Hand-over note: cordless work light

I have just been round a garage chain that also sells to site crews and campers. Their people work under cars and in lofts with no socket near, and need both hands free. They want a rechargeable LED work light that stands by itself, can be aimed, and can also be hung up. Plan for 50,000 a year.

What they asked for:
- At least 600 lm out of the front, spread wide, with no separate bright points to dazzle. A lower setting of about half that.
- 3 hours on the high setting from a full charge.
- Recharge within 10 hours from any 5 V USB supply, through a USB-C lead. The plug's body can be 12.35 x 6.5 mm.
- Aims from level to straight up and stays where it is let go. One hand does it, with no more than 20 N at the edge and nothing to undo.
- Hangs from a nail or from pipe up to 22 mm across, and can then be turned to face the job. The hanging point has to take a 30 N pull, since people tug at it.
- Stands on a 10 degree slope at every aim.
- Put away with its face upright, it fits a van locker 160 mm wide, 135 mm deep and 190 mm high.
- No more than 0.8 kg.
- The stand can be fixed with one M6 or 1/4 inch bolt.
- IP54. Used outdoors from -10 to 40 C, with no outside surface above 60 C.
- Switched, and made ready to charge, with work gloves on.

They have no preference on how it is built.

## Design

**What the brief comes down to**

Three demands pull against each other: 3 hours of light, a sealed case that stays below 60 C, and 0.8 kg. The locker adds a fourth, because anything long enough to hang over a 22 mm pipe will not fit under 190 mm when it stands up. The mechanical loads are small: 30 N on the hanging point and the push of a hand on the head.

**Three cells, because two run out**

For 600 lm at the front I plan about 950 lm at the LEDs, so that 70% getting out is enough. I estimate 1.9 A through 24 LEDs in parallel, 79 mA each, and 6.5 W from the battery including the driver's losses. Two 18650 cells of 2.2 Ah hold 4.4 Ah x 3.7 V = 16.3 Wh; with 90% usable they last 16.3 x 0.9 / 6.5 = 2.3 h. Three hold 24.4 Wh and last 3.4 h. The bought pack of three is 56 x 68 x 19 mm and sets the size of the head. Charging at 1 A takes 6.6 h plus the slow last part, about 8 h in all.

**Getting 5 W out of a sealed box**

I allow for 5.3 W of heat. A plastic housing would be lighter, but the heat arrives at its side walls and has to spread from there. Over 20 mm of a 2 mm wall, along two 43.5 mm contacts, plastic at 0.25 W/mK gives 0.02 / (0.25 x 0.000174) = 460 K/W. Aluminium at 96 W/mK gives 1.2 K/W. So the housing and front frame are die-cast A380, with walls of about 2 mm.

The LED board is screwed over a 0.3 mm thermal pad to a 2 mm aluminium spreader. The spreader sits on two hollow shelves cast along the housing's side walls, faced and left free of paint. The cells lie behind it, out of the direct path. The fins run straight back 22 mm behind the frame. Cut to a slope, they would leave about 0.04 m² of outside metal and bring the pack to 56 C in 40 C air, too near the step to low. With about 0.045 m², fins included, and 10 W/m²K, the housing runs 5.3 / 0.45 = 12 K above the air, and the pack some 3 K more. The controller reads the pack's thermistor, goes to low at 57 C and switches off at 58 C.

**One soft source instead of 24 points**

An opal polycarbonate dome, 53 mm across, covers the LED ring. Round it a white polycarbonate funnel opens from 56 to 74 mm and turns side light forward. The dome's top stays about 2 mm behind the funnel's edge, so it does not rub when the lamp lies on its face.

**Keeping water out**

The frame presses the reflector's rim onto a 2.5 mm silicone cord in a 1.9 mm gap, a squeeze of 24%. Bosses on the frame meet the housing's flange, so the screws cannot change that gap. An O-ring of 2 mm cord in a 1.6 mm radial gap seals the dome. The four case screws and the two screws that carry the hook lie outside the main seal, and the pivot threads are blind. A silicone boot covers the button and a tethered silicone plug closes the charging port.

**A tilt that holds without knobs**

The head turns on two M5 screws between the arms of a bent steel bracket. If the screws clamped the arms directly, the hold would depend on how hard each was tightened. Instead each screw seats on a 4 mm steel sleeve. The sleeve passes through the 2 mm arm and leaves 2 mm for a 2.5 mm rubber washer, which is always squeezed 20%. I estimate 0.7 Nm for the pair. Even the whole lamp's weight acting 40 mm off the axis would need only 0.29 Nm. At the top edge, 74 mm from the axis, the joint slips at 0.7 / 0.074 = 9.5 N.

**Feet that stop it tipping**

The bracket is a 14 mm strip and would fall over alone. A flat steel base of 99 x 118 x 2 mm would weigh 183 g. Two feet of 25 x 12 x 1 mm tube weigh 120 g together, and their soft caps give the same footprint. Each foot is held by one M5 screw in a rivet nut, and tabs bent down from the strip keep it from turning.

**A hook that disappears**

A fixed hook would make the lamp 232 mm high. This one folds in two quarter turns: on a pin at the top of its stem, and on a ball at the bottom, which also lets the hung lamp turn. Stowed, it lies down the back between two barbed fingers. Rubber parts brake both joints. Hook and retainer are glass-filled nylon; the stem is cast zinc, because its ball, neck and 3.6 mm pin are too slender for a moulding that must also hold an M2 thread.

**Processes at 50,000 a year**

This volume carries the tools for casting, moulding and progressive dies. The castings need draft and even walls, with machining only on seats and holes. Bracket and spreader are stamped, the feet sawn from stock tube, and the seals, boot and cover made in silicone. Screws, washers, sleeves, rivet nuts, O-ring, grommet, switch and pack are bought.

**Order of assembly**

1. Port cover and boot go into the housing, then the control board, pack and foam pad.
2. The LED board is screwed to the spreader, and the spreader to the housing. A slack loop in the leads lets the spreader stand on edge while it is plugged in.
3. Reflector, gasket, O-ring and dome are laid in the frame, which is screwed on from behind.
4. Stem, ring and hook are fitted to the retainer, which is screwed over its friction pad.
5. The feet get their nuts and caps and are screwed to the bracket.
6. The rubber washers are stuck to the head, which then goes between the arms; sleeves and pivot screws follow.

**Check against the brief**

- Light: 950 x 0.7 = 665 lm expected; output, spread and evenness to be tested. Low is planned at 0.85 A. The current depends on buying LEDs from one narrow voltage bin.
- Run time: 3.4 h at room temperature by the sum above. In 40 C air the pack comes to about 40 + 12 + 3 = 55 C, 2 K below the step to low; to be tested in that air. To be tested at -10 C, where it also draws less and is dimmer.
- Charging: about 8 h from a supply that gives 1 A, to be tested. Missed from a 0.5 A port, which needs over 13 h. Even without losses, 24.4 Wh / 2.5 W is 9.8 h, so the buyer must be asked: may the 10 hours apply only to supplies of 1 A or more? The port leaves about 0.4 mm round the plug. The lamp stays dark while it charges, so that the charge can end.
- Aim: range met, from 12 degrees below level to well past straight up. Hold and push are to be tested, but the 20 N limit is missed at the bottom edge, 36 mm from the axis: a push there that raises the head also lifts its weight, and takes (0.7 + 0.11) / 0.036 = 22.5 N. The new pivot and washers described below must bring that down too. One-handed aiming is missed with a plain push: at the top edge, 163 mm above the floor, it tips the lamp with 9.5 N x 0.163 m = 1.5 Nm, against the 7.2 N x 0.058 m = 0.42 Nm that keep it on its feet. The hand must also press down, or the other hand steady the stand. Softer washers alone would not cure it: they must slip below 0.42 / 0.163 x 0.074 = 0.19 Nm, yet I estimate 0.11 Nm just to hold the head (0.5 kg, centred 22 mm off the axis), and a push that raises it works against both. The pivot must move up about 20 mm, to the head's centre of mass, with softer, smoother washers that slip at about 0.1 Nm: 0.1 / 0.054 x 0.143 = 0.26 Nm, clear of 0.42. At that height the hollow shelves leave no metal for the pivot threads, and the frame meets the arms sooner, so shelves, stops and washers have to be worked out with it.
- Hanging: a nail or a 22 mm pipe fits the hook's 28 mm mouth, and the ball lets the lamp turn. The 30 N pull is to be tested in line with the stem, and is missed sideways. The weak spot is the stem's half-round lug, which I expect to yield at about 20 N pushed sideways at the hook's top. A thicker lug alone would not cure it, as a push forward is missed too: the hook's heel bears on the stem at most 3 mm from the pin's axis, so 30 N acting 50 mm up puts 30 x 50 / 3 = 500 N across the pin. That is some 300 MPa at its root, and cast zinc yields at about 220. Lug, pin and heel have to be worked out together, for 30 N from any side with margin.
- Slope: met. With the centre of mass taken 100 mm up and 25 mm off centre, which is more than it reaches, 33 mm of base remains: atan(33/100) = 18 degrees, against the 10 asked.
- Locker: met, at 143 mm over the pivot screws, 118 mm over the caps, and 168 mm high at most, in a space of 160 x 135 x 190 mm.
- Mass: met, 0.73 kg of the 0.8 kg allowed; the rest covers the boards' small parts, which are not modelled.
- Bolt: met, through a 6.6 mm hole; the thicker of the two, the 1/4 inch, is 6.35 mm.
- IP54: to be tested, and only with the port cover shut. No screws sit on the short sides, so the frame gives there and the squeeze drops to an estimated 19.5%.
- Surface: 40 + 12 = 52 C expected on the housing. This and the dome, which sits over the LEDs, are to be tested.
- Gloves: a 14 mm button and a raised thumb tab on the cover, to be tested.
- Cost: not costed.

The model that follows still has the weak hinge in the hook and the low, stiff pivot. Both hold up its release: a bent hinge can drop the lamp on someone, and the pivot alters the housing's die.

design.py (build123d, millimetres) builds the pieces and their assembly, and ends with product, the parts list, where each made piece names the folder of its shop programs. Part 1 of 2:

FILE: design.py
"""Rechargeable LED work light: tilting head in a U-bracket on two tube feet, with a folding hook."""
from math import radians, sin

from build123d import *


# Stand
FOOT_X, FOOT_L = 35, 113
TUBE_W, TUBE_H, TUBE_WALL, TUBE_R = 25, 12, 1, 2
CAP_W, CAP_H, CAP_L, CAP_R, CAP_END, CAP_SEAM = 29, 19, 19, 4.2, 2.5, 2.2
GROOVE_PITCH, GROOVE_W, GROOVE_DEPTH = 6, 2, 0.8
BEAD_R, BEAD_Z = 0.5, 14  # the ring in each cap that grips the tube
STRIP_W, STRIP_T, ARM_X, ARM_H, BEND_R = 14, 2, 63.5, 74, 7  # ARM_X: inner face; ARM_H: pivot over the underside
TAB_W, TAB_H, TAB_R, TAB_X, TAB_NOTCH = 2, 7, 2, TUBE_W / 2 + 0.4, 9.3
TAB_ROOTS = [foot + x for foot in (-FOOT_X, FOOT_X) for x in (TAB_R - TAB_X, TAB_X + STRIP_T + TAB_R)]
M5_CLEAR, STUD_HOLE = 5.5, 6.6  # the centre hole passes M6 or a 1/4-20 tripod stud
NUT_D, NUT_HEAD, NUT_L = 7, 8, 9  # countersunk M5 rivet nut
WASHER_T, LOCK_T = 1, 1.2  # the spring washers are tightened flat
SLEEVE_D, SLEEVE_BORE, SLEEVE_L, ARM_EYE = 7, 5.2, 4, 7.3  # each arm turns on a sleeve, on which its screw seats
GRIP_D, GRIP_T = 12, 2.5  # rubber washer between arm and housing; the sleeve sets its squeeze

# Head: x across, y up, z toward the light, from the frame's rear edge
LEAN, PIVOT_Y, PIVOT_Z = 17.5, -19, -14
WALL, ROOT_R, CROWN_R = 2, 0.8, 900
FRAME_W, FRAME_H, FRAME_TOP, FRAME_CUT, FRAME_R = 141, 110, 13, (18, 12.5), 5
PLATE_W, PLATE_H, PLATE_R, PLATE_TOP, PLATE_PLAY = 116, 85, 10.5, 13.3, 0.4
PANEL_W, PANEL_H, PANEL_R, PANEL_ARC, PANEL_DEPTH = 106.5, 76, 6, 41, 0.5
MOUTH_R, THROAT_R, THROAT_Z = 37, 27.9, 1.6
DOME_R, DOME_TOP, DOME_WALL = 26.6, 10.5, 1.5
BOX_W, BOX_H, BOX_R, BOX_D, BOX_DRAFT = 123, 76, 3.5, 26, 2
FLOOR_Z = WALL - BOX_D
CASE_SCREWS = [(x, y) for x in (-47, 47) for y in (-49.3, 49.3)]
BOSS_D, SEAT_H, M3_CLEAR, RETAINER_BOSS = 6, 1.5, 3.4, 6.5
HOUSING_TAP, FRAME_TAP, PIVOT_TAP = (3, 2.5, 8.1, 9), (3, 2.5, 6, 6.8), (5, 4.2, 10.4, 11.8)  # thread, drill and their depths: each tap ends 3 pitches past its screw
FIN_PITCH, FIN_T = 8, 2.4  # cooling fins behind the frame
PAD_D, PAD_X, PAD_STOCK, SPOT_D = 13, ARM_X + STRIP_T - SLEEVE_L, 0.6, 16  # pivot bosses
SHELF_X, SHELF_Y, SHELF_STOCK = 47.5, (-15, 28.5), 0.4  # a hollow shelf along each side wall takes the LEDs' heat
SEAT_W, SEAT_L = 12, 59  # the cut that faces a shelf and its two bosses

# Seals
GASKET_W, GASKET_H, GASKET_R, GASKET_D, GASKET_GAP, GASKET_GROOVE, GASKET_RIB = 123.6, 86.6, 10.5, 2.5, 1.9, 3.2, 1.1
RIM_Z = WALL + GASKET_GAP
LIP_Z = RIM_Z + WALL
ORING_BORE, ORING_D, ORING_GAP = 58, 2, 1.6  # squeezed radially, between diffuser and reflector
ORING_R = (ORING_BORE + ORING_D) / 2
FLANGE_R, GLAND_R = ORING_R - ORING_GAP / 2, ORING_R + ORING_GAP / 2
SKIRT_Z, FLANGE_Z, SHOULDER_Z = -1.3, -1.1, 1.1  # the thermal pad, 0.2 behind the diffuser's flange, is its backstop

# Electrics
PACK_W, PACK_L, PACK_T, PACK_X = 56, 68, 19, 18  # three 18650 cells side by side
FOAM_W, FOAM_L, FOAM_R, FOAM_T = 38, 60, 3, 2
SPREADER_W, SPREADER_H, SPREADER_R, SPREADER_T, SPREADER_Z = 115, 69, 3, 2, -3.6
SEAT_X = 53
SPREADER_SCREWS = [(x, y) for x in (-SEAT_X, SEAT_X) for y in (-30, 30)]
POCKETS = [([(-SEAT_X, PIVOT_Y), (SEAT_X, PIVOT_Y)], 4.4, -18.5), (SPREADER_SCREWS, 2.8, -15)]  # tall bosses are cored from behind: places, d, z
WIRE_HOLE, WIRE_X, GROMMET_D, GROMMET_BORE, GROMMET_LIP = 5, -21, 7, 3, 1
SPREADER_TOP, THERMAL_D, THERMAL_T = SPREADER_Z + SPREADER_T, 55, 0.3
LED_D, LED_T, LED_Z, LED_SCREW_R, LED_SLOTS = 49, 0.8, SPREADER_TOP + THERMAL_T, 21.5, 26  # 24 LEDs; two slots stay free for the leads
LED_SCREWS = [(0, 0), *(tuple(Vector(LED_SCREW_R, 0).rotate(Axis.Z, k * 360 / LED_SLOTS))[:2] for k in (-8, 0, 8))]
LED_PADS, LED_NOTCH, LED_THREAD, LED_HOLE = [(-8.5, -1.8), (-8.5, 1.8)], GROMMET_D + 0.6, 2, 2.2
PCB_W, PCB_H, PCB_T, PCB_X, PCB_Z, PCB_HOLE = 32, 62, 1.6, -29.5, -15, 3.2  # PCB_Z: the parts' side, facing the back
BUTTON_Y, PORT_Y, TETHER_Y = 18, -18, -4
PCB_SCREWS = [(x, y) for x in (-12, 12) for y in (BUTTON_Y, PORT_Y)]
PCB_BOSSES = [(PCB_X + x, y) for x, y in PCB_SCREWS]
PLUG_X, BATTERY_PLUG, LED_PLUG, PLUG_PITCH, PLUG_L = 12.6, -8.5, 6.75, 2.5, 9.2  # side-entry JST XH, on the board
LOOP_Z = -10  # the LED leads lie in a slack loop over the board, so that they reach their socket while the spreader stands on edge
LEAD_LOOP = [((-29, 17), (-1, 1)), ((-36, 26), (0, 1)), ((-29, 33), (1, 0)), ((-22, 26), (0, -1)), ((WIRE_X, 5.5), (0, -1))]  # places and headings
SWITCH_H, KEY_H, KEY_TRAVEL, KEY_GAP = 3.5, 5, 0.25, 0.3
BOOT_D, BOOT_FLANGE, BOOT_FLANGE_T, BOOT_PINCH, BOOT_WALL = 14, 17, 2, 0.4, 1
PORT_W, PORT_H, PORT_R, TETHER_D, COVER_T = 13.5, 7.5, 2.5, 3, 1.5  # the port passes a USB-C plug's body, 12.35 x 6.5
THUMB_W, THUMB_L, THUMB_RISE, TETHER_TAIL = 8, 6, 2.5, 6.5

# Hook: its sizes start from the hinge
HOOK_T, HOOK_Z, HOOK_RIM, HOOK_POCKET, HOOK_TAIL, HOOK_SWIVEL = 5, 2, 0.9, 0.5, 6.5, 45  # HOOK_Z: its middle plane, in front of the hinge
HOOK_BACK, LAP_GAP = -6.1, 0.1
HOOK_OUTLINE = [(HOOK_BACK, -HOOK_TAIL, 0.8), (-LAP_GAP, -HOOK_TAIL, 0.8), (-LAP_GAP, 38, 4), (8.5, 50.5, 4), (32.8, 50.5, 3), (31.3, 41, 1.2),
                (28.3, 41, 0.8), (28.3, 39, 0.8), (35.5, 39, 4), (38.3, 55, 7), (6.5, 55, 5), (HOOK_BACK, 37.5, 8)]  # x, y, corner radius
HOOK_RIBS = [(-3, 8, 0), (-3, 27.5, 0), (2.5, 47, -35), (20.7, 53, 90)]  # x, y, angle
EYE_R, EYE_RUN, EYE_BORE, EYE_SINK = 4.4, 7.5, 3.9, 5.2  # the eye swells behind the shank
RING_BORE, RING_D, RING_T, RING_GAP, RING_SEAT = 3.5, 6, 1.5, 1.2, 6.8  # rubber friction ring between hook and stem
STEM_D, STEM_L, STEM_TIP = 6, 22.7, 3.2
PIN_D, PIN_L, PIN_TAP, PIN_WASHER = 3.6, 4.1, (2, 1.6, 4.9, 5.5), 0.3  # cast on the stem; the screw's washer seats on it and sets the ring's squeeze
BALL_D, BALL_CORE, BALL_Y, BALL_Z, BALL_PLAY = 9, 2.2, 42.5, -6.2, 0.1
RETAINER_W, RETAINER_Y, RETAINER_D, SOCKET_D, HEEL_ROOM = 33, (39.2, FRAME_H / 2), 22, 14, 15.6
RETAINER_SCREWS = [(-10.5, 49.3), (10.5, 49.3)]
BRAKE_D, BRAKE_T, BRAKE_SEAT = 7, 3, 0.6  # rubber pad under the ball, in a recess
TONGUE_W, TONGUE_Y, TONGUE_Z = 26, (30.5, 34.5), -BOX_D - 0.2  # the retainer reaches round the housing's edge
CLIP_X, CLIP_GAP, CLIP_T, CLIP_END, BARB, BARB_L = (HOOK_BACK - LAP_GAP) / 2, 6.3, 1.5, 14, 0.65, 4  # two fingers catch the stowed hook
BARB_Z = BALL_Z - STEM_L - HOOK_Z - HOOK_T / 2

UP = (Align.CENTER, Align.CENTER, Align.MIN)
DOWN = (Align.CENTER, Align.CENTER, Align.MAX)


def level(z):
    return Plane.XY.offset(z)


def crown(top):
    """The large sphere that the head's front follows."""
    with BuildPart() as ball, Locations((0, 0, top - CROWN_R)):
        Sphere(CROWN_R, rotation=(0, 90, 0))
    return ball.part


def frame_outline(inset=0):
    with BuildSketch() as outline:
        x, y, (cut_x, cut_y) = FRAME_W / 2, FRAME_H / 2, FRAME_CUT
        Polygon((x, cut_y - y), (x, y - cut_y), (x - cut_x, y), (cut_x - x, y),
                (-x, y - cut_y), (-x, cut_y - y), (cut_x - x, -y), (x - cut_x, -y), align=None)
        fillet(outline.vertices(), FRAME_R)
        if inset:
            offset(amount=-inset)
    return outline.sketch


def grown(width, height, radius, by, mode=Mode.ADD):
    """A rounded rectangle, larger all round."""
    return RectangleRounded(width + 2 * by, height + 2 * by, radius + by, mode=mode)


def posts(places, d, z0, z1, draft=1, mode=Mode.ADD):
    """Round bosses or cored holes from z0 to z1, d across at z1."""
    root = d / 2 + abs(z1 - z0) * sin(radians(draft))
    with Locations(*[(x, y, min(z0, z1)) for x, y in places]):
        Cone(*((root, d / 2) if z1 > z0 else (d / 2, root)), abs(z1 - z0), align=UP, mode=mode)


def drilled(planes, d, core, thread, depth):
    """Blind tapped holes: the thread at its major diameter, the tap drill and its point."""
    with Locations(*planes):
        Cylinder(d / 2, thread, align=DOWN, mode=Mode.SUBTRACT)
        Cylinder(core / 2, depth, align=DOWN, mode=Mode.SUBTRACT)
        with Locations((0, 0, -depth)):
            Cone(0, core / 2, 0.3 * core, align=DOWN, mode=Mode.SUBTRACT)


def make_frame(machined=True):
    with BuildPart() as channel:
        with BuildSketch():
            add(frame_outline(WALL))
        extrude(amount=FRAME_TOP, taper=3)
        add(crown(FRAME_TOP - WALL), mode=Mode.INTERSECT)
        with BuildSketch(level(LIP_Z)):
            grown(PLATE_W, PLATE_H, PLATE_R, PLATE_PLAY + WALL)
        extrude(amount=FRAME_TOP, taper=-3, mode=Mode.SUBTRACT)
        fillet(channel.faces().filter_by(GeomType.SPHERE).edges(), ROOT_R)
    with BuildPart() as frame:
        with BuildSketch():
            add(frame_outline())
        extrude(amount=FRAME_TOP + 1, taper=3)
        add(crown(FRAME_TOP), mode=Mode.INTERSECT)
        fillet(frame.faces().filter_by(GeomType.SPHERE).edges(), 1.5)
        with BuildSketch(level(LIP_Z)):
            grown(PLATE_W, PLATE_H, PLATE_R, PLATE_PLAY)
        extrude(amount=FRAME_TOP, taper=-2, mode=Mode.SUBTRACT)
        fillet(frame.faces().filter_by(GeomType.SPHERE).sort_by(SortBy.AREA)[-1].inner_wires()[0].edges(), 1.8)
        add(channel.part, mode=Mode.SUBTRACT)
        posts(CASE_SCREWS, BOSS_D - 0.4, 9.5, WALL, 2)
        with BuildSketch(level(WALL)):  # each boss is tied to the skirt
            with Locations(*[(x, y * 1.06) for x, y in CASE_SCREWS]):
                Rectangle(3.5, 3)
        extrude(amount=7, taper=-2)
        if machined:
            drilled([Plane((x, y, WALL), z_dir=(0, 0, -1)) for x, y in CASE_SCREWS], *FRAME_TAP)
    return frame.part


def make_reflector():
    with BuildPart() as hollow:
        with BuildSketch(level(RIM_Z)):
            grown(PLATE_W, PLATE_H, PLATE_R, -WALL)
        extrude(amount=PLATE_TOP, taper=1)
        add(crown(PLATE_TOP - WALL), mode=Mode.INTERSECT)
        fillet(hollow.faces().filter_by(GeomType.SPHERE).edges(), 0.5)
    with BuildPart() as panels:
        with BuildSketch(level(LIP_Z)) as sides:
            RectangleRounded(PANEL_W, PANEL_H, PANEL_R)
            Circle(PANEL_ARC, mode=Mode.SUBTRACT)
            fillet(sides.vertices().filter_by(lambda v: abs(v.X) < MOUTH_R), 2.5)
        extrude(amount=PLATE_TOP)
        add(crown(PLATE_TOP - PANEL_DEPTH), mode=Mode.SUBTRACT)
    mouth_z = PLATE_TOP - MOUTH_R**2 / (2 * CROWN_R)
    flare = (MOUTH_R - THROAT_R) / (mouth_z - THROAT_Z)
    with BuildPart() as reflector:
        with BuildSketch(level(RIM_Z)):
            RectangleRounded(PLATE_W, PLATE_H, PLATE_R)
        extrude(amount=PLATE_TOP, taper=1)
        add(crown(PLATE_TOP), mode=Mode.INTERSECT)
        fillet(reflector.faces().filter_by(GeomType.SPHERE).edges(), 1.5)
        with BuildSketch(level(RIM_Z)):  # rim under the frame
            grown(GASKET_W, GASKET_H, GASKET_R, GASKET_GROOVE / 2 + GASKET_RIB)
        extrude(amount=WALL)
        add(hollow.part, mode=Mode.SUBTRACT)
        with BuildSketch(level(RIM_Z)):  # two ribs keep the gasket
            for by, mode in ((GASKET_GROOVE / 2 + GASKET_RIB, Mode.ADD), (GASKET_GROOVE / 2, Mode.SUBTRACT),
                             (-GASKET_GROOVE / 2, Mode.ADD), (-GASKET_GROOVE / 2 - GASKET_RIB, Mode.SUBTRACT)):
                grown(GASKET_W, GASKET_H, GASKET_R, by, mode)
        extrude(amount=0.4 - GASKET_GAP)
        with Locations((0, 0, SKIRT_Z)):  # skirt round the O-ring
            Cone(GLAND_R + 1.4, GLAND_R + 1.6, 4.2, align=UP)
        with Locations((0, 0, SHOULDER_Z)):  # funnel
            Cone(GLAND_R + 0.7, MOUTH_R + 1.3, 10.3, align=UP)
            Cylinder(GLAND_R, PLATE_TOP, align=DOWN, mode=Mode.SUBTRACT)
            Cylinder(THROAT_R, PLATE_TOP, align=UP, mode=Mode.SUBTRACT)
        with Locations((0, 0, THROAT_Z)):
            Cone(THROAT_R, THROAT_R + flare * PLATE_TOP, PLATE_TOP, align=UP, mode=Mode.SUBTRACT)
        fillet(reflector.faces().filter_by(GeomType.SPHERE).sort_by(Axis.Z)[-1].inner_wires()[0].edges(), 2)
        add(panels.part, mode=Mode.SUBTRACT)
        face = reflector.faces().filter_by(GeomType.SPHERE).sort_by(lambda f: len(f.inner_wires()))[-1]
        fillet([edge for wire in face.inner_wires() if abs(wire.bounding_box().center().X) > 1 for edge in wire.edges()], PANEL_DEPTH - 0.05)
    return reflector.part


def make_diffuser():
    bore, spigot = DOME_R - DOME_WALL, THROAT_R - 0.25
    with BuildPart() as diffuser:
        with BuildSketch(Plane.XZ):
            with BuildLine():
                outside = TangentArc((0, DOME_TOP), (DOME_R, THROAT_Z), tangent=(1, 0))
                inside = TangentArc((0, DOME_TOP - DOME_WALL), (bore, THROAT_Z - 0.8), tangent=(1, 0))
                Line(outside @ 0, inside @ 0)
                Polyline(outside @ 1, (spigot, THROAT_Z), (spigot, SHOULDER_Z), (FLANGE_R - 0.4, SHOULDER_Z), (FLANGE_R, SHOULDER_Z - 0.6),
                         (FLANGE_R, FLANGE_Z), (bore + 0.6, FLANGE_Z), inside @ 1)  # flange with a lead-in for the O-ring
            make_face()
        revolve(axis=Axis.Z)
    return diffuser.part


def shelf_cores(by=0):
    """The slots that hollow the shelves from behind."""
    with BuildPart() as cores:
        with BuildSketch(level(-BOX_D)), Locations((0, sum(SHELF_Y) / 2)), GridLocations(2 * SEAT_X + 1.4, 0, 2, 1):
            grown(9.4, SHELF_Y[1] - SHELF_Y[0] - 2 * WALL, 3, by)
        extrude(amount=BOX_D + SPREADER_Z - WALL + by, taper=2.5)
        fillet(cores.faces().group_by(Axis.Z)[-1].edges(), 1.5)
    return cores.part

def make_housing(machined=True):
    """The rear housing; as cast, its pivot pads and shelves carry stock and its bosses are blind."""
    collar = PCB_Z - BOOT_FLANGE_T + BOOT_PINCH
    with BuildPart() as fins:
        with BuildSketch():
            with GridLocations(FIN_PITCH, 0, 11, 1):
                Rectangle(FIN_T, FRAME_H - 7)
        extrude(amount=FLOOR_Z + WALL, taper=1.5)
        Box(RETAINER_W + 5, FRAME_H, 2 * BOX_D, align=(Align.CENTER, Align.MIN, Align.CENTER), mode=Mode.SUBTRACT)
    with BuildPart() as room:
        with BuildSketch():
            grown(BOX_W, BOX_H, BOX_R, -WALL)
        extrude(amount=FLOOR_Z, taper=BOX_DRAFT)
        extrude(room.faces().sort_by(Axis.Z)[-1], WALL, taper=-BOX_DRAFT)
        with BuildSketch(level(SPREADER_Z + SHELF_STOCK)), Locations((0, sum(SHELF_Y) / 2)), GridLocations(BOX_W, 0, 2, 1):
            RectangleRounded(BOX_W - 2 * SHELF_X, SHELF_Y[1] - SHELF_Y[0], 3)
        extrude(amount=-BOX_D, taper=-BOX_DRAFT, mode=Mode.SUBTRACT)
        fillet(room.faces().sort_by(Axis.Z)[0].edges(), ROOT_R)
    with BuildPart() as pad:  # outer pivot pad, run up to the flange
        with BuildSketch(Plane.YZ.offset(BOX_W / 2 - 1.5)):
            with Locations((PIVOT_Y, PIVOT_Z)):
                Circle(PAD_D / 2)
                Polygon((-PAD_D / 2, 0), (PAD_D / 2, 0), (PAD_D / 2 + 0.5, -PIVOT_Z), (-PAD_D / 2 - 0.5, -PIVOT_Z), align=None)
        extrude(amount=6)
        split(bisect_by=Plane((PAD_X + PAD_STOCK, 0, PIVOT_Z), z_dir=(-1, 0, 0.035)))
    with BuildPart() as boss:  # inner pivot boss, run down to the floor
        with BuildSketch(Plane.YZ.offset(BOX_W / 2 - 1.5)):
            with Locations((PIVOT_Y, PIVOT_Z)):
                Circle(4.5)
                Polygon((-5, FLOOR_Z - PIVOT_Z), (5, FLOOR_Z - PIVOT_Z), (4.5, 0), (-4.5, 0), align=None)
        extrude(amount=-15)
        split(bisect_by=Plane((PAD_X - PIVOT_TAP[3] - 2.5, 0, PIVOT_Z), z_dir=(1, 0, -0.05)))
    with BuildPart() as housing:
        with BuildSketch():
            RectangleRounded(BOX_W, BOX_H, BOX_R)
        extrude(amount=-BOX_D, taper=BOX_DRAFT)
        fillet(housing.faces().sort_by(Axis.Z)[0].edges(), 2)
        with BuildSketch():
            add(frame_outline(WALL + 0.4))
        extrude(amount=WALL, taper=3)
        fillet(housing.faces().filter_by(Axis.Z).sort_by(Axis.Z)[1].inner_wires()[0].edges(), ROOT_R)
        bare = housing.part
        add(fins.part)
        fillet(new_edges(bare, fins.part, combined=housing.part), 0.6)
        add(room.part, mode=Mode.SUBTRACT)
        for side in (pad.part, boss.part):
            add([side, side.mirror(Plane.YZ)])
        # inside
        posts(SPREADER_SCREWS, BOSS_D, FLOOR_Z, SPREADER_Z + SHELF_STOCK, 1.5)
        posts(PCB_BOSSES, BOSS_D, FLOOR_Z, PCB_Z, 2)
        posts([(PCB_X, BUTTON_Y)], BOOT_D + 2 * WALL, FLOOR_Z, collar, 2)
        with BuildSketch(level(FLOOR_Z)), Locations((PCB_X, BUTTON_Y)):  # a web ties the boot's collar to the bosses beside it
            Rectangle(2 * PCB_SCREWS[-1][0], 5.4)
        extrude(amount=collar - FLOOR_Z, taper=2)
        posts(RETAINER_SCREWS, BOSS_D - 0.4, WALL, RETAINER_BOSS, 3)
        posts(CASE_SCREWS, BOSS_D - 0.2, 0, -SEAT_H, 5)
        with BuildSketch(level(FLOOR_Z)):  # the battery lies between this rib and a shelf
            with Locations((PACK_X - PACK_W / 2 - 1.2, 0)):
                SlotOverall(44, 2.2, rotation=90)
        extrude(amount=11, taper=2)
        floor = housing.faces().filter_by(Axis.Z).filter_by_position(Axis.Z, FLOOR_Z - 0.1, FLOOR_Z + 0.1).sort_by(SortBy.AREA)[-1]
        fillet([edge for wire in floor.inner_wires() for edge in wire.edges()], ROOT_R)
        for places, d, z in POCKETS:
            posts(places, d, -BOX_D, z, 3, Mode.SUBTRACT)
        add(shelf_cores(), mode=Mode.SUBTRACT)
        posts([(0, BALL_Y)], BRAKE_D + 0.2, 0, BRAKE_SEAT, 5, Mode.SUBTRACT)
        posts([(PCB_X, BUTTON_Y)], BOOT_D + 0.2, PCB_Z, -BOX_D, 2, Mode.SUBTRACT)
        with BuildSketch(level(-BOX_D)):
            with Locations((PCB_X, PORT_Y)):
                RectangleRounded(PORT_W, PORT_H, PORT_R)
            with Locations((PCB_X, TETHER_Y)):
                Circle(TETHER_D / 2)
        extrude(amount=WALL, taper=2, mode=Mode.SUBTRACT)
        if machined:
            with BuildSketch(level(SPREADER_Z)), GridLocations(2 * SEAT_X, 0, 2, 1):  # left bare by the coat
                SlotCenterToCenter(SEAT_L, SEAT_W, rotation=90)
            extrude(amount=2 * SHELF_STOCK, mode=Mode.SUBTRACT)
            sides = [Plane((way * PAD_X, PIVOT_Y, PIVOT_Z), z_dir=(way, 0, 0)) for way in (-1, 1)]
            with Locations(*sides):
                Cylinder(SPOT_D / 2, 2, align=UP, mode=Mode.SUBTRACT)
            drilled(sides, *PIVOT_TAP)
            drilled([(x, y, SPREADER_Z) for x, y in SPREADER_SCREWS] + [(x, y, PCB_Z) for x, y in PCB_BOSSES], *HOUSING_TAP)
            with Locations(*RETAINER_SCREWS):
                Hole(1.5)
            with Locations(*CASE_SCREWS):
                Hole(M3_CLEAR / 2)
    return housing.part


def make_gasket():
    with BuildPart() as gasket:
        with BuildSketch(mode=Mode.PRIVATE) as loop:
            RectangleRounded(GASKET_W, GASKET_H, GASKET_R)
        path = loop.wire()
        with BuildSketch(Plane(path @ 0, z_dir=path % 0)):
            Circle(GASKET_D / 2)
        sweep(path=path)
    return gasket.part

def make_spreader():
    with BuildPart() as spreader:
        with BuildSketch():
            RectangleRounded(SPREADER_W, SPREADER_H, SPREADER_R)
            for places, d in ((SPREADER_SCREWS, M3_CLEAR), (LED_SCREWS, LED_THREAD), ([(WIRE_X, 0)], WIRE_HOLE)):
                with Locations(*places):
                    Circle(d / 2, mode=Mode.SUBTRACT)
        extrude(amount=SPREADER_T)
    return spreader.part


def make_thermal_pad():  # tacky, glass-reinforced silicone of 1.5 W/mK that insulates the LED board's back
    with BuildPart() as pad:
        with BuildSketch():
            Circle(THERMAL_D / 2)
            for places, d in ((LED_SCREWS, LED_HOLE), ([(WIRE_X, 0)], LED_NOTCH)):
                with Locations(*places):
                    Circle(d / 2, mode=Mode.SUBTRACT)
        extrude(amount=THERMAL_T)
    return pad.part


def make_led_board():
    with BuildPart() as board:
        with BuildSketch():
            Circle(LED_D / 2)
            SlotCenterPoint((-LED_D, 0), (WIRE_X, 0), LED_NOTCH, mode=Mode.SUBTRACT)
            with Locations(*LED_SCREWS):
                Circle(LED_HOLE / 2, mode=Mode.SUBTRACT)
        extrude(amount=LED_T)
    return board.part


def make_control_board():
    with BuildPart() as board:
        with BuildSketch():
            RectangleRounded(PCB_W, PCB_H, 2)
            with Locations(*PCB_SCREWS):
                Circle(PCB_HOLE / 2, mode=Mode.SUBTRACT)
        extrude(amount=PCB_T)
    return board.part


def make_boot():  # stands on the control board, over the switch and the charge lamps
    r, top = BOOT_D / 2, PCB_Z + BOX_D + 0.8
    with BuildPart() as boot:
        with BuildSketch(Plane.XZ) as section:
            Polygon((r - BOOT_WALL, 0), (BOOT_FLANGE / 2, 0), (BOOT_FLANGE / 2, BOOT_FLANGE_T), (r, BOOT_FLANGE_T), (r, top), (0, top),
                    (0, KEY_H + KEY_GAP), (1.8, KEY_H + KEY_GAP), (2, top - 0.8), (r - BOOT_WALL, top - 0.8), align=None)
            fillet(section.vertices().group_by(Axis.Y)[-1].sort_by(Axis.X)[-1], 1)
        revolve(axis=Axis.Z)
    return boot.part


def make_port_cover():
    reach = TETHER_Y - PORT_Y
    with BuildPart() as cover:
        with BuildSketch():
            grown(PORT_W, PORT_H, PORT_R, 2)
            with Locations((0, reach / 2)):  # tether
                SlotCenterToCenter(reach, 6, rotation=90)
        extrude(amount=-COVER_T)
        with BuildSketch(Plane.YZ), Locations((-PORT_H / 2 - 2, 0)):  # the thumb tab stands off the wall
            Polygon((0, 0), (-THUMB_L, -THUMB_RISE), (-THUMB_L, -THUMB_RISE - COVER_T), (0, -COVER_T), align=None)
        extrude(amount=THUMB_W / 2, both=True)
        fillet(cover.faces().sort_by(Axis.Y)[0].edges().filter_by(Axis.Z), 2)
        with BuildSketch():
            grown(PORT_W, PORT_H, PORT_R, 0.3)
        extrude(amount=WALL)
        with BuildSketch(level(WALL)):  # lip behind the wall
            grown(PORT_W, PORT_H, PORT_R, 0.6)
        extrude(amount=1, taper=40)
        with BuildSketch():
            grown(PORT_W, PORT_H, PORT_R, -1.3)
        extrude(amount=2 * WALL, mode=Mode.SUBTRACT)
        with Locations((0, reach)):
            Cylinder(TETHER_D / 2 + 0.15, WALL, align=UP)
        with Locations((0, reach, WALL)):  # barb, and the tail that pulls it through
            Cone(TETHER_D / 2 + 0.6, 1, 2, align=UP)
            Cylinder(1, TETHER_TAIL, align=UP)
    return cover.part


def make_foam():
    with BuildPart() as foam:
        with BuildSketch():
            RectangleRounded(FOAM_W, FOAM_L, FOAM_R)
        extrude(amount=FOAM_T)
    return foam.part


def make_hook():
    with BuildSketch() as outline:
        Polygon(*[corner[:2] for corner in HOOK_OUTLINE], align=None)
        for x, y, radius in HOOK_OUTLINE:
            fillet(outline.vertices().sort_by_distance((x, y, 0))[0], radius)
    with BuildSketch() as cells:
        add(outline.sketch)
        offset(amount=-HOOK_RIM)
        for x, y, angle in HOOK_RIBS:
            with Locations((x, y)):
                Rectangle(8, 1.2, rotation=angle, mode=Mode.SUBTRACT)
        fillet(cells.vertices().filter_by(lambda v: v.Y < HOOK_RIBS[1][1] + 1), 0.6)
    with BuildPart() as half:
        extrude(outline.sketch, HOOK_Z + EYE_R + 1)
        draft(half.faces().sort_by(Axis.Z)[1:-1], Plane.XY, 0.6)
    back = HOOK_Z - HOOK_T / 2
    with BuildPart() as hook:
        with BuildSketch(Plane.YZ) as side:  # the heel is square in front, as a stop
            Polygon((-HOOK_TAIL + 0.3, back), (-EYE_R / 2, -EYE_R), (EYE_R / 2, -EYE_R), (EYE_RUN, back), align=None)
            fillet(side.vertices().group_by(Axis.Y)[0], 3)
            with Locations((0, HOOK_Z)):
                Rectangle(2 * FRAME_H, HOOK_T)
        extrude(amount=FRAME_H, both=True)
        add(level(HOOK_Z) * (half.part + half.part.mirror(Plane.XY)), mode=Mode.INTERSECT)
        fillet(hook.faces().sort_by(Axis.Z)[-1].edges(), 0.3)
        extrude(level(HOOK_Z + HOOK_T / 2) * cells.sketch, -HOOK_POCKET, mode=Mode.SUBTRACT)
        extrude([level(back) * cell for cell in cells.faces().sort_by(Axis.Y)[1:]], HOOK_POCKET, dir=(0, 0, 1), mode=Mode.SUBTRACT)
        with Locations(Plane((HOOK_BACK, 0, 0), z_dir=(-1, 0, 0))):
            CounterBoreHole(EYE_BORE / 2, EYE_SINK / 2, -HOOK_BACK - PIN_L, -HOOK_BACK)
        with Locations(Plane.YZ):
            Cylinder(RING_SEAT / 2, RING_GAP, align=DOWN, mode=Mode.SUBTRACT)
    return hook.part


def make_stem(machined=True):
    with BuildPart() as stem:
        with Locations(Rot(X=-90)):
            Sphere(BALL_D / 2)
            Cylinder(STEM_D / 2, STEM_L + 0.5, align=UP)
            with Locations((0, 0, STEM_L + 0.5)):
                Sphere(STEM_D / 2, arc_size1=0, align=UP)
        split(bisect_by=Plane.XZ.offset(-STEM_L - STEM_TIP))
        with BuildSketch(), Locations((0, STEM_L - HOOK_TAIL - LAP_GAP)):  # half-lap for the hook
            RectangleRounded(STEM_D, STEM_L, 0.6, align=(Align.MAX, Align.MIN))
        extrude(amount=STEM_D, both=True, mode=Mode.SUBTRACT)
        with Locations(Plane((0, STEM_L, 0), z_dir=(-1, 0, 0))):  # hinge pin
            Cone(PIN_D / 2 + 0.06, PIN_D / 2, PIN_L, align=UP)
        with Locations(Rot(Y=90), Rot(Y=-90)):  # the ball is cored across, so that a whole face meets the pad when it is stowed
            Cone(BALL_CORE / 2, BALL_CORE / 2 + 0.2, BALL_D / 2, align=UP, mode=Mode.SUBTRACT)
        if machined:
            drilled([Plane((-PIN_L, STEM_L, 0), z_dir=(-1, 0, 0))], *PIN_TAP)
    return stem.part


def ball_room():
    """The ball's way into the retainer, open below and toward the housing; the pad presses the ball on the slot's edges."""
    r, z = BALL_D / 2 + BALL_PLAY, BALL_Z + 1.4 * BALL_PLAY
    with BuildPart() as room:
        with Locations((0, BALL_Y, z)):
            Sphere(r)
            Cylinder(r, BALL_D, rotation=(90, 0, 0), align=UP)
        with BuildSketch(level(z)):
            SlotCenterPoint((0, BALL_Y - r), (0, BALL_Y), 2 * r)
        extrude(amount=-z, taper=-3)
    return room.part


def make_retainer():
    low, high = RETAINER_Y
    middle, slot, back = (low + high) / 2, STEM_D + 0.3, TONGUE_Z - WALL
    with BuildPart() as finger:
        with BuildSketch(level(TONGUE_Z)), Locations((CLIP_GAP / 2, CLIP_END)):
            Rectangle(CLIP_T, TONGUE_Y[1] - CLIP_END - 0.5, align=Align.MIN)
        extrude(amount=BARB_Z - 2 - TONGUE_Z, taper=0.6)
        with BuildSketch(Plane.XZ.offset(-CLIP_END - 0.5)), Locations((CLIP_GAP / 2, BARB_Z)):  # 45 degrees to let go, 30 to lead in
            Polygon((0.2, TONGUE_Z - BARB_Z), (0, TONGUE_Z - BARB_Z), (-0.08, 0.1), (-BARB, 0.2 - BARB), (-BARB, -0.1 - BARB), (0.2, -2), align=None)
        extrude(amount=-BARB_L)
        mirror(about=Plane.YZ)
    with BuildPart() as retainer:
        with BuildSketch(), Locations((0, middle)):
            RectangleRounded(RETAINER_W, high - low, 3)
        extrude(amount=back, taper=0.7)
        with BuildSketch(Plane.YZ):
            Polygon((high, -RETAINER_D), (low + WALL + 1, back), (high, back), align=None)
        extrude(amount=RETAINER_W, both=True, mode=Mode.SUBTRACT)
        with BuildSketch(Plane.YZ):  # tongue
            Polygon((low, 0), (low - 0.4, TONGUE_Z), (TONGUE_Y[0], TONGUE_Z), (TONGUE_Y[0], back), (low + 1, back), (low + 1, 0), align=None)
        extrude(amount=TONGUE_W / 2, both=True)
        with BuildSketch(level(-WALL)), Locations((0, middle)):
            with GridLocations(2 * RETAINER_SCREWS[1][0], 0, 2, 1):
                RectangleRounded(8.4, high - low - 2 * WALL, 1)
        extrude(amount=back, taper=-0.7, mode=Mode.SUBTRACT)
        with BuildSketch(Plane.XZ.offset(-TONGUE_Y[1])):  # slot for the stem, wider where the hook's heel swings
            with Locations((0, BALL_Z)):
                Circle(slot / 2)
                Polygon((slot / 2, 0), (-slot / 2, 0), (-slot / 2 - 0.3, -RETAINER_D), (slot / 2 + 0.3, -RETAINER_D), align=None)
            with Locations((0, -SOCKET_D)):
                Polygon((HEEL_ROOM / 2, 0), (-HEEL_ROOM / 2, 0), (-HEEL_ROOM / 2 - 0.4, -RETAINER_D), (HEEL_ROOM / 2 + 0.4, -RETAINER_D), align=None)
        extrude(amount=-FRAME_H, mode=Mode.SUBTRACT)
        add(ball_room(), mode=Mode.SUBTRACT)
        with Locations(*RETAINER_SCREWS):
            Hole(M3_CLEAR / 2)
        with Locations((CLIP_X, 0)):
            add(finger.part)
    return retainer.part


def make_bracket():
    with BuildPart() as bracket:
        with BuildSketch(Plane.XZ):
            RectangleRounded(2 * (ARM_X + STRIP_T), 2 * ARM_H, BEND_R + STRIP_T, align=(Align.CENTER, Align.MIN))
            with Locations((0, STRIP_T)):
                RectangleRounded(2 * ARM_X, 2 * ARM_H, BEND_R, align=(Align.CENTER, Align.MIN), mode=Mode.SUBTRACT)
        extrude(amount=STRIP_W / 2, both=True)
        with BuildSketch(Plane.YZ):
            SlotCenterToCenter(2 * ARM_H, STRIP_W, rotation=90)
            with Locations((0, ARM_H)):
                Circle(ARM_EYE / 2, mode=Mode.SUBTRACT)
        extrude(amount=2 * ARM_X, both=True, mode=Mode.INTERSECT)
        Hole(STUD_HOLE / 2)
        with GridLocations(2 * FOOT_X, 0, 2, 1):
            Hole(M5_CLEAR / 2)
        # four tabs, lanced from the rear edge and bent down, keep the feet square
        with BuildSketch(Plane.XZ.offset(-STRIP_W / 2)), Locations(*[(x, 0) for x in TAB_ROOTS]):
            Rectangle(TAB_NOTCH, STRIP_T, align=(Align.MAX, Align.MIN))
        extrude(amount=TAB_W, mode=Mode.SUBTRACT)
        with BuildSketch(Plane.XZ.offset(-STRIP_W / 2)), Locations(*[(x, -TAB_R) for x in TAB_ROOTS]):
            Circle(TAB_R + STRIP_T)
            Circle(TAB_R, mode=Mode.SUBTRACT)
            Rectangle(2 * TAB_H, TAB_H, align=(Align.CENTER, Align.MAX), mode=Mode.SUBTRACT)
            Rectangle(TAB_H, TAB_H, align=Align.MIN, mode=Mode.SUBTRACT)
            with Locations((-TAB_R, 0)):
                Rectangle(STRIP_T, TAB_H - TAB_R, align=Align.MAX)
        extrude(amount=TAB_W)
    return bracket.part


def make_foot():
    with BuildPart() as foot:
        with BuildSketch(Plane.XZ):
            RectangleRounded(TUBE_W, TUBE_H, TUBE_R)
            offset(amount=-TUBE_WALL, mode=Mode.SUBTRACT)
        extrude(amount=FOOT_L / 2, both=True)
        with Locations((0, 0, TUBE_H / 2)):
            CounterSinkHole(NUT_D / 2, NUT_HEAD / 2, 2 * TUBE_WALL, 90)
    return foot.part


def make_cap():
    with BuildPart() as cap:
        with BuildSketch(level(CAP_SEAM)):
            RectangleRounded(CAP_W, CAP_H, CAP_R)
        extrude(amount=CAP_L - CAP_SEAM, taper=0.7)
        fillet(cap.faces().sort_by(Axis.Z)[-1].edges(), 0.6)
        with BuildSketch(level(CAP_SEAM)), GridLocations(GROOVE_PITCH, CAP_H, 3, 2):
            Rectangle(GROOVE_W, 2 * GROOVE_DEPTH)
        extrude(amount=CAP_L, taper=-0.7, mode=Mode.SUBTRACT)
        with BuildSketch():
            grown(CAP_W, CAP_H, CAP_R, -0.08)
        extrude(amount=CAP_SEAM)
        fillet(cap.faces().sort_by(Axis.Z)[0].edges(), 1)
        with BuildSketch(level(CAP_END)):
            grown(TUBE_W, TUBE_H, TUBE_R, -0.25)
        extrude(amount=CAP_L, taper=-0.6, mode=Mode.SUBTRACT)
        chamfer(cap.faces().sort_by(Axis.Z)[-1].inner_wires()[0].edges(), 0.7)
        with BuildSketch(mode=Mode.PRIVATE) as loop:
            grown(TUBE_W, TUBE_H, TUBE_R, -0.05)
        path = Pos(Z=BEAD_Z) * loop.wire()
        with BuildSketch(Plane(path @ 0, z_dir=path % 0)):
            Circle(BEAD_R)
        sweep(path=path)
    return cap.part


def make_screw(d, length):
    """ISO 7045 pan head screw with its cross recess."""
    head, high = {2: (4, 1.6), 3: (5.6, 2.4), 5: (9.5, 3.7)}[d]
    with BuildPart() as screw:
        with BuildSketch(Plane.XZ):
            with BuildLine():
                Polyline((0, high), (0, -length), (0.38 * d, -length), (d / 2, 0.12 * d - length), (d / 2, 0), (head / 2, 0), (head / 2, 0.35 * high))
                TangentArc((0, high), (head / 2, 0.35 * high), tangent=(1, 0))
            make_face()
        revolve(axis=Axis.Z)
        for plane in (Plane.XZ, Plane.YZ):
            with BuildSketch(plane):
                Polygon((-0.55 * d, high), (-0.15 * d, 0.3 * high), (0.15 * d, 0.3 * high), (0.55 * d, high), align=None)
            extrude(amount=0.11 * d, both=True, mode=Mode.SUBTRACT)
    return screw.part


def make_washer(bore, outside, thickness, slit=0):
    with BuildPart() as washer:
        Cylinder(outside / 2, thickness, align=UP)
        Hole(bore / 2)
        if slit:
            Box(outside, slit, 3 * thickness, align=(Align.MIN, Align.CENTER, Align.CENTER), mode=Mode.SUBTRACT)
    return washer.part


def make_rivet_nut():  # as set
    r, sunk = NUT_D / 2, (NUT_HEAD - NUT_D) / 2
    with BuildPart() as nut:
        with BuildSketch(Plane.XZ):
            Polygon((2.8, 0), (2.8, -2.5), (2.5, -2.8), (2.5, -NUT_L), (r, -NUT_L), (r, -TUBE_WALL - 1.2), (r + 0.8, -TUBE_WALL - 1.2),
                    (r + 0.8, -TUBE_WALL), (r, -TUBE_WALL), (r, -sunk), (NUT_HEAD / 2, 0), align=None)
        revolve(axis=Axis.Z)
    return nut.part


def make_pack():
    with BuildPart() as pack:
        with BuildSketch(Plane.XZ):
            SlotOverall(PACK_W, PACK_T)
        extrude(amount=PACK_L / 2, both=True)
    return pack.part

def make_switch():
    with BuildPart() as switch:
        Box(6, 6, SWITCH_H, align=UP)
        with Locations((0, 0, SWITCH_H)):
            Hole(1.8, 1 + KEY_TRAVEL)
    return switch.part


def make_round(d, length):
    with BuildPart() as piece:
        Cylinder(d / 2, length, align=UP)
    return piece.part


def make_grommet():
    with BuildPart() as grommet:
        Cylinder(WIRE_HOLE / 2, SPREADER_T, align=UP)
        with Locations((0, 0, -GROMMET_LIP), (0, 0, SPREADER_T)):
            Cylinder(GROMMET_D / 2, GROMMET_LIP, align=UP)
        Hole(GROMMET_BORE / 2)
    return grommet.part


def make_oring(bore, cord):
    with BuildPart() as ring:
        Torus((bore + cord) / 2, cord / 2)
    return ring.part


if __name__ == "__main__":
    deck = (CAP_H + TUBE_H) / 2
    pivot = (0, 0, deck + ARM_H)
    head = Pos(pivot) * Rot(X=90 - LEAN) * Pos(0, -PIVOT_Y, -PIVOT_Z)
    flip = Rot(Y=180)
    board = head * Pos(PCB_X, 0, PCB_Z + PCB_T) * flip
    button = board * Pos(0, BUTTON_Y, PCB_T)
    stem = head * Pos(0, BALL_Y, BALL_Z) * Rot(Y=-HOOK_SWIVEL)
    hook = stem * Pos(0, STEM_L, 0)
    feet = [Pos(x, 0, CAP_H / 2) for x in (-FOOT_X, FOOT_X)]
    foot_seats = [Pos(x, 0, deck + STRIP_T) * Rot(Z=-110) for x in (-FOOT_X, FOOT_X)]
    arm_seats = [Pos(way * (ARM_X + STRIP_T), 0, pivot[2]) * Rot(Y=way * 90) * Rot(Z=-55) for way in (-1, 1)]
    stack = Pos(Z=WASHER_T + LOCK_T)
    pads = [Pos(way * PAD_X, 0, pivot[2]) * Rot(Y=way * 90) for way in (-1, 1)]
    pin = hook * Pos(X=-PIN_L) * Rot(Y=-90)
    m5, m3, m2 = make_screw(5, 14), make_screw(3, 8), make_screw(LED_THREAD, 3)
    foot, cap, nut = make_foot(), make_cap(), make_rivet_nut()
    washer, lock = make_washer(5.3, 10, WASHER_T), make_washer(5.1, 9.2, LOCK_T, 0.3)

    assembly = Compound(children=[
        Pos(Z=deck) * make_bracket(),  # Bracket-1
        *[place * foot for place in feet],  # Foot
        *[place * Rot(X=turn) * Pos(Z=-FOOT_L / 2 - CAP_END) * cap for place in feet for turn in (-90, 90)],  # End cap
        *[place * Pos(Z=TUBE_H / 2) * nut for place in feet],  # Rivet nut
        *[seat * washer for seat in foot_seats + arm_seats],  # Washer
        *[seat * Pos(Z=WASHER_T) * lock for seat in foot_seats + arm_seats],  # Spring washer
        *[seat * stack * m5 for seat in foot_seats],  # Foot screw
        *[seat * stack * m5 for seat in arm_seats],  # Pivot screw, thread lock
        *[pad * make_washer(SLEEVE_BORE, SLEEVE_D, SLEEVE_L) for pad in pads],  # Pivot sleeve
        *[pad * make_washer(SLEEVE_D, GRIP_D, GRIP_T) for pad in pads],  # Friction washer
        head * make_housing(),  # Housing-1
        head * make_frame(),  # Frame-1
        head * make_reflector(),  # Reflector-1
        head * make_diffuser(),  # Diffuser-1
        head * Pos(Z=WALL + GASKET_GAP / 2) * make_gasket(),  # Gasket-1
        head * Pos(Z=(SHOULDER_Z + SPREADER_TOP) / 2) * make_oring(ORING_BORE, ORING_D),  # O-ring-1
        head * Pos(Z=SPREADER_Z) * make_spreader(),  # Heat spreader-1
        head * Pos(WIRE_X, 0, SPREADER_Z) * make_grommet(),  # Grommet-1
        head * Pos(Z=SPREADER_TOP) * make_thermal_pad(),  # Thermal pad-1
        head * Pos(Z=LED_Z) * make_led_board(),  # LED board-1
        board * make_control_board(),  # Control board-1
        button * make_switch(),  # Switch-1
        button * Pos(Z=SWITCH_H - 1) * make_round(3.5, KEY_H - SWITCH_H + 1),  # Switch key-1
        button * make_boot(),  # Button boot-1
        head * Pos(PCB_X, PORT_Y, -BOX_D) * make_port_cover(),  # Port cover-1
        head * Pos(PACK_X, 0, FLOOR_Z + PACK_T / 2) * make_pack(),  # Battery pack-1
        head * Pos(PACK_X, 0, FLOOR_Z + PACK_T) * make_foam(),  # Foam pad-1
        *[head * Pos(x, y, -SEAT_H) * flip * m3 for x, y in CASE_SCREWS],  # Case screw
        *[head * Pos(x, y, SPREADER_TOP) * m3 for x, y in SPREADER_SCREWS],  # Spreader screw
        *[board * Pos(x, y) * flip * m3 for x, y in PCB_SCREWS],  # Board screw
        *[head * Pos(x, y, LED_Z + LED_T) * m2 for x, y in LED_SCREWS],  # LED screw
        *[head * Pos(x, y, -WALL) * flip * m3 for x, y in RETAINER_SCREWS],  # Retainer screw, thread lock
        head * make_retainer(),  # Hook retainer-1
        head * Pos(0, BALL_Y, BRAKE_SEAT - BRAKE_T) * make_round(BRAKE_D, BRAKE_T),  # Friction pad-1
        stem * make_stem(),  # Hook stem-1
        hook * make_hook(),  # Hook-1
        pin * make_washer(2.2, 5, PIN_WASHER),  # Hook washer-1
        pin * Pos(Z=PIN_WASHER) * make_screw(PIN_TAP[0], 4),  # Hook screw, thread lock-1
        hook * Rot(Y=-90) * make_washer(RING_BORE, RING_D, RING_T),  # Friction ring-1
    ])

    def made(folder, material, finish):
        return {"folder": folder, "material": material, "finish": finish}

    def stainless(standard):
        return {"bought": standard, "finish": "stainless steel"}

    def copies(name, *numbers):
        return [f"{name}-{k}" for k in numbers]

    def spot(place, *point):
        return list((place * Pos(*point)).position)

    def way(place, *direction):
        return list((place * Pos(*direction)).position - place.position)

    def put(names, direction, travel=30):
        return {"put": names, "from": direction, "travel": travel}

    def lead(finish, d, *route):
        return {"d": d, "finish": finish, "through": [["head", spot(head, *at), way(head, *heading)] for at, heading in route]}

    front, back, up, down = way(head, 0, 0, 1), way(head, 0, 0, -1), [0, 0, 1], [0, 0, -1]
    pivot_screw, retainer_screw, hook_screw = "Pivot screw, thread lock", "Retainer screw, thread lock", "Hook screw, thread lock"
    fingers = {"left clip": -1, "right clip": 1}
    stowed = {"swivel.turn": HOOK_SWIVEL, "swivel.lean": 90}

    plug_x, plug_z = PCB_X - PLUG_X + PLUG_L, PCB_Z + PCB_T + 3

    product = {
        "name": "Rechargeable LED work light",
        "yearly": 50000,
        "pieces": {
            "Bracket": made("bracket", "mild steel S235", "#2b2b2e paint"),
            "Foot": made("foot", "mild steel S235", "#2b2b2e paint"),
            "End cap": made("cap", "TPE", "#2b2b2e plastic"),
            "Housing": made("housing", "aluminium A380", "#2b2b2e paint"),
            "Frame": made("frame", "aluminium A380", "#2b2b2e paint"),
            "Reflector": made("reflector", "PC", "#eceef1 plastic"),
            "Diffuser": made("diffuser", "PC", "#dcdde2 opal plastic"),
            "Gasket": made("gasket", "silicone", "grey rubber"),
            "Heat spreader": made("spreader", "aluminium 5052-H32", "aluminium"),
            "Thermal pad": made("thermal_pad", "silicone", "grey rubber"),
            "LED board": made("led_board", "FR4", "white"),
            "Control board": made("control_board", "FR4", "green"),
            "Button boot": made("boot", "silicone", "clear"),
            "Port cover": made("port_cover", "silicone", "black rubber"),
            "Foam pad": made("foam", "foam", "black foam"),
            "Hook retainer": made("retainer", "PA6-GF30", "#1d1d1f plastic"),
            "Hook stem": made("stem", "zinc", "#1d1d1f paint"),
            "Hook": made("hook", "PA6-GF30", "#1d1d1f plastic"),
            **{name: stainless("ISO7045 M5x14") for name in ("Foot screw", pivot_screw)},
            "Washer": stainless("ISO7089 M5"),
            "Spring washer": {"bought": "split spring washer DIN 127 for M5", "material": "stainless spring steel 301", "finish": "stainless steel"},
            "Rivet nut": {"bought": "short knurled countersunk blind rivet nut M5 x 10.5", "material": "steel", "finish": "zinc steel", "set": True,
                          "threads": [{"male": False, "d": 5, "pitch": 0.8, "from": [0, 0, -2.8], "to": [0, 0, -NUT_L]}]},
            **{name: stainless("ISO7045 M3x8") for name in ("Case screw", "Spreader screw", "Board screw", retainer_screw)},
            "LED screw": stainless("ISO7045 M2x3"),
            "Pivot sleeve": {"bought": "round spacer 5.2 x 7 x 4", "material": "stainless steel 304", "finish": "stainless steel"},
            "Friction washer": {"bought": "self-adhesive rubber washer 7 x 12 x 2.5, 60 Shore A", "material": "rubber EPDM", "finish": "black rubber"},
            hook_screw: stainless("ISO7045 M2x4"),
            "Hook washer": stainless("ISO7089 M2"),
            "Friction ring": {"bought": "rubber washer 3.5 x 6 x 1.5, 80 Shore A", "material": "rubber EPDM", "finish": "black rubber"},
            "O-ring": {"bought": "ORING 58x2", "material": "silicone"},
            "Grommet": {"bought": "rubber grommet, bore 3, for a 5 hole in 2 sheet", "material": "silicone", "finish": "black rubber"},
            "Friction pad": {"bought": "self-adhesive rubber pad 7 x 3, 80 Shore A", "material": "rubber EPDM", "finish": "black rubber"},
            "Battery pack": {"bought": "Li-ion battery pack 3.7 V 6600 mAh, three 18650 in parallel, with protection circuit and NTC thermistor",
                             "material": "PVC", "finish": "blue plastic", "grams": 145},
            "Switch": {"bought": "tactile switch 6 x 6 x 5, 2.6 N, 12 V 50 mA", "material": "PA6", "finish": "black plastic"},
            "Switch key": {"bought": "tactile switch 6 x 6 x 5, 2.6 N, 12 V 50 mA", "material": "PA6", "finish": "black plastic"},
        },
        "bodies": {
            "stand": ["Bracket-1"],
            "head": [*(f"{name}-1" for name in ("Housing", "Frame", "Reflector", "Diffuser", "Gasket", "O-ring", "Heat spreader", "LED board",
                                                "Control board", "Switch", "Button boot", "Port cover", "Battery pack", "Foam pad",
                                                "Grommet", "Thermal pad", "Hook retainer", "Friction pad")),
                     *(copy for name in ("Case screw", "Spreader screw", "Board screw", "LED screw") for copy in copies(name, 1, 2, 3, 4)),
                     *(copy for name in ("Pivot sleeve", "Friction washer", retainer_screw, pivot_screw) for copy in copies(name, 1, 2)),
                     *copies("Washer", 3, 4), *copies("Spring washer", 3, 4)],
            "stem": ["Hook stem-1", "Hook washer-1", f"{hook_screw}-1", "Friction ring-1"],
            "hook": ["Hook-1"],
            "key": ["Switch key-1"],
        },
        "joins": [*([f"End cap-{k}", f"Foot-{(k + 1) // 2}", "press"] for k in (1, 2, 3, 4)),
                  *([f"Rivet nut-{k}", f"Foot-{k}", "crimp"] for k in (1, 2)),
                  *([f"Friction washer-{k}", "Housing-1", "glue"] for k in (1, 2)), ["Switch-1", "Control board-1", "solder"],
                  ["Port cover-1", "Housing-1", "snap"], ["Grommet-1", "Heat spreader-1", "snap"],
                  ["Foam pad-1", "Battery pack-1", "glue"], ["Friction pad-1", "Housing-1", "glue"]],
        "joints": [
            {"name": "tilt", "type": "hinge", "on": "stand", "moves": "head", "at": list(pivot), "axis": [-1, 0, 0], "range": [-30, 150],
             # the hook is stowed first only for the last part: raised, it meets the floor at 117 degrees
             "after": {**stowed, "fold": 90}, "holds_by": ["Friction washer-1", "Bracket-1"]},
            # the stem leans along its slot, all the way once the hook is turned square; "tilt" is only its play in the slot
            {"name": "swivel", "type": "ball", "on": "head", "moves": "stem", "at": spot(stem, 0, 0, 0), "axis": way(head, 0, 1, 0),
             "range": {"lean": [0, 90], "tilt": [-1, 1], "turn": [-180, 180]}, "holds_by": ["Friction pad-1", "Hook stem-1"]},
            {"name": "fold", "type": "hinge", "on": "stem", "moves": "hook", "at": spot(hook, 0, 0, 0), "axis": way(hook, -1, 0, 0),
             "range": [0, 90], "after": stowed, "holds_by": ["Friction ring-1", "Hook-1"]},
            {"name": "button", "type": "slide", "on": "head", "moves": "key", "at": spot(button, 0, 0, KEY_H), "axis": front, "range": [0, KEY_TRAVEL]},
        ],
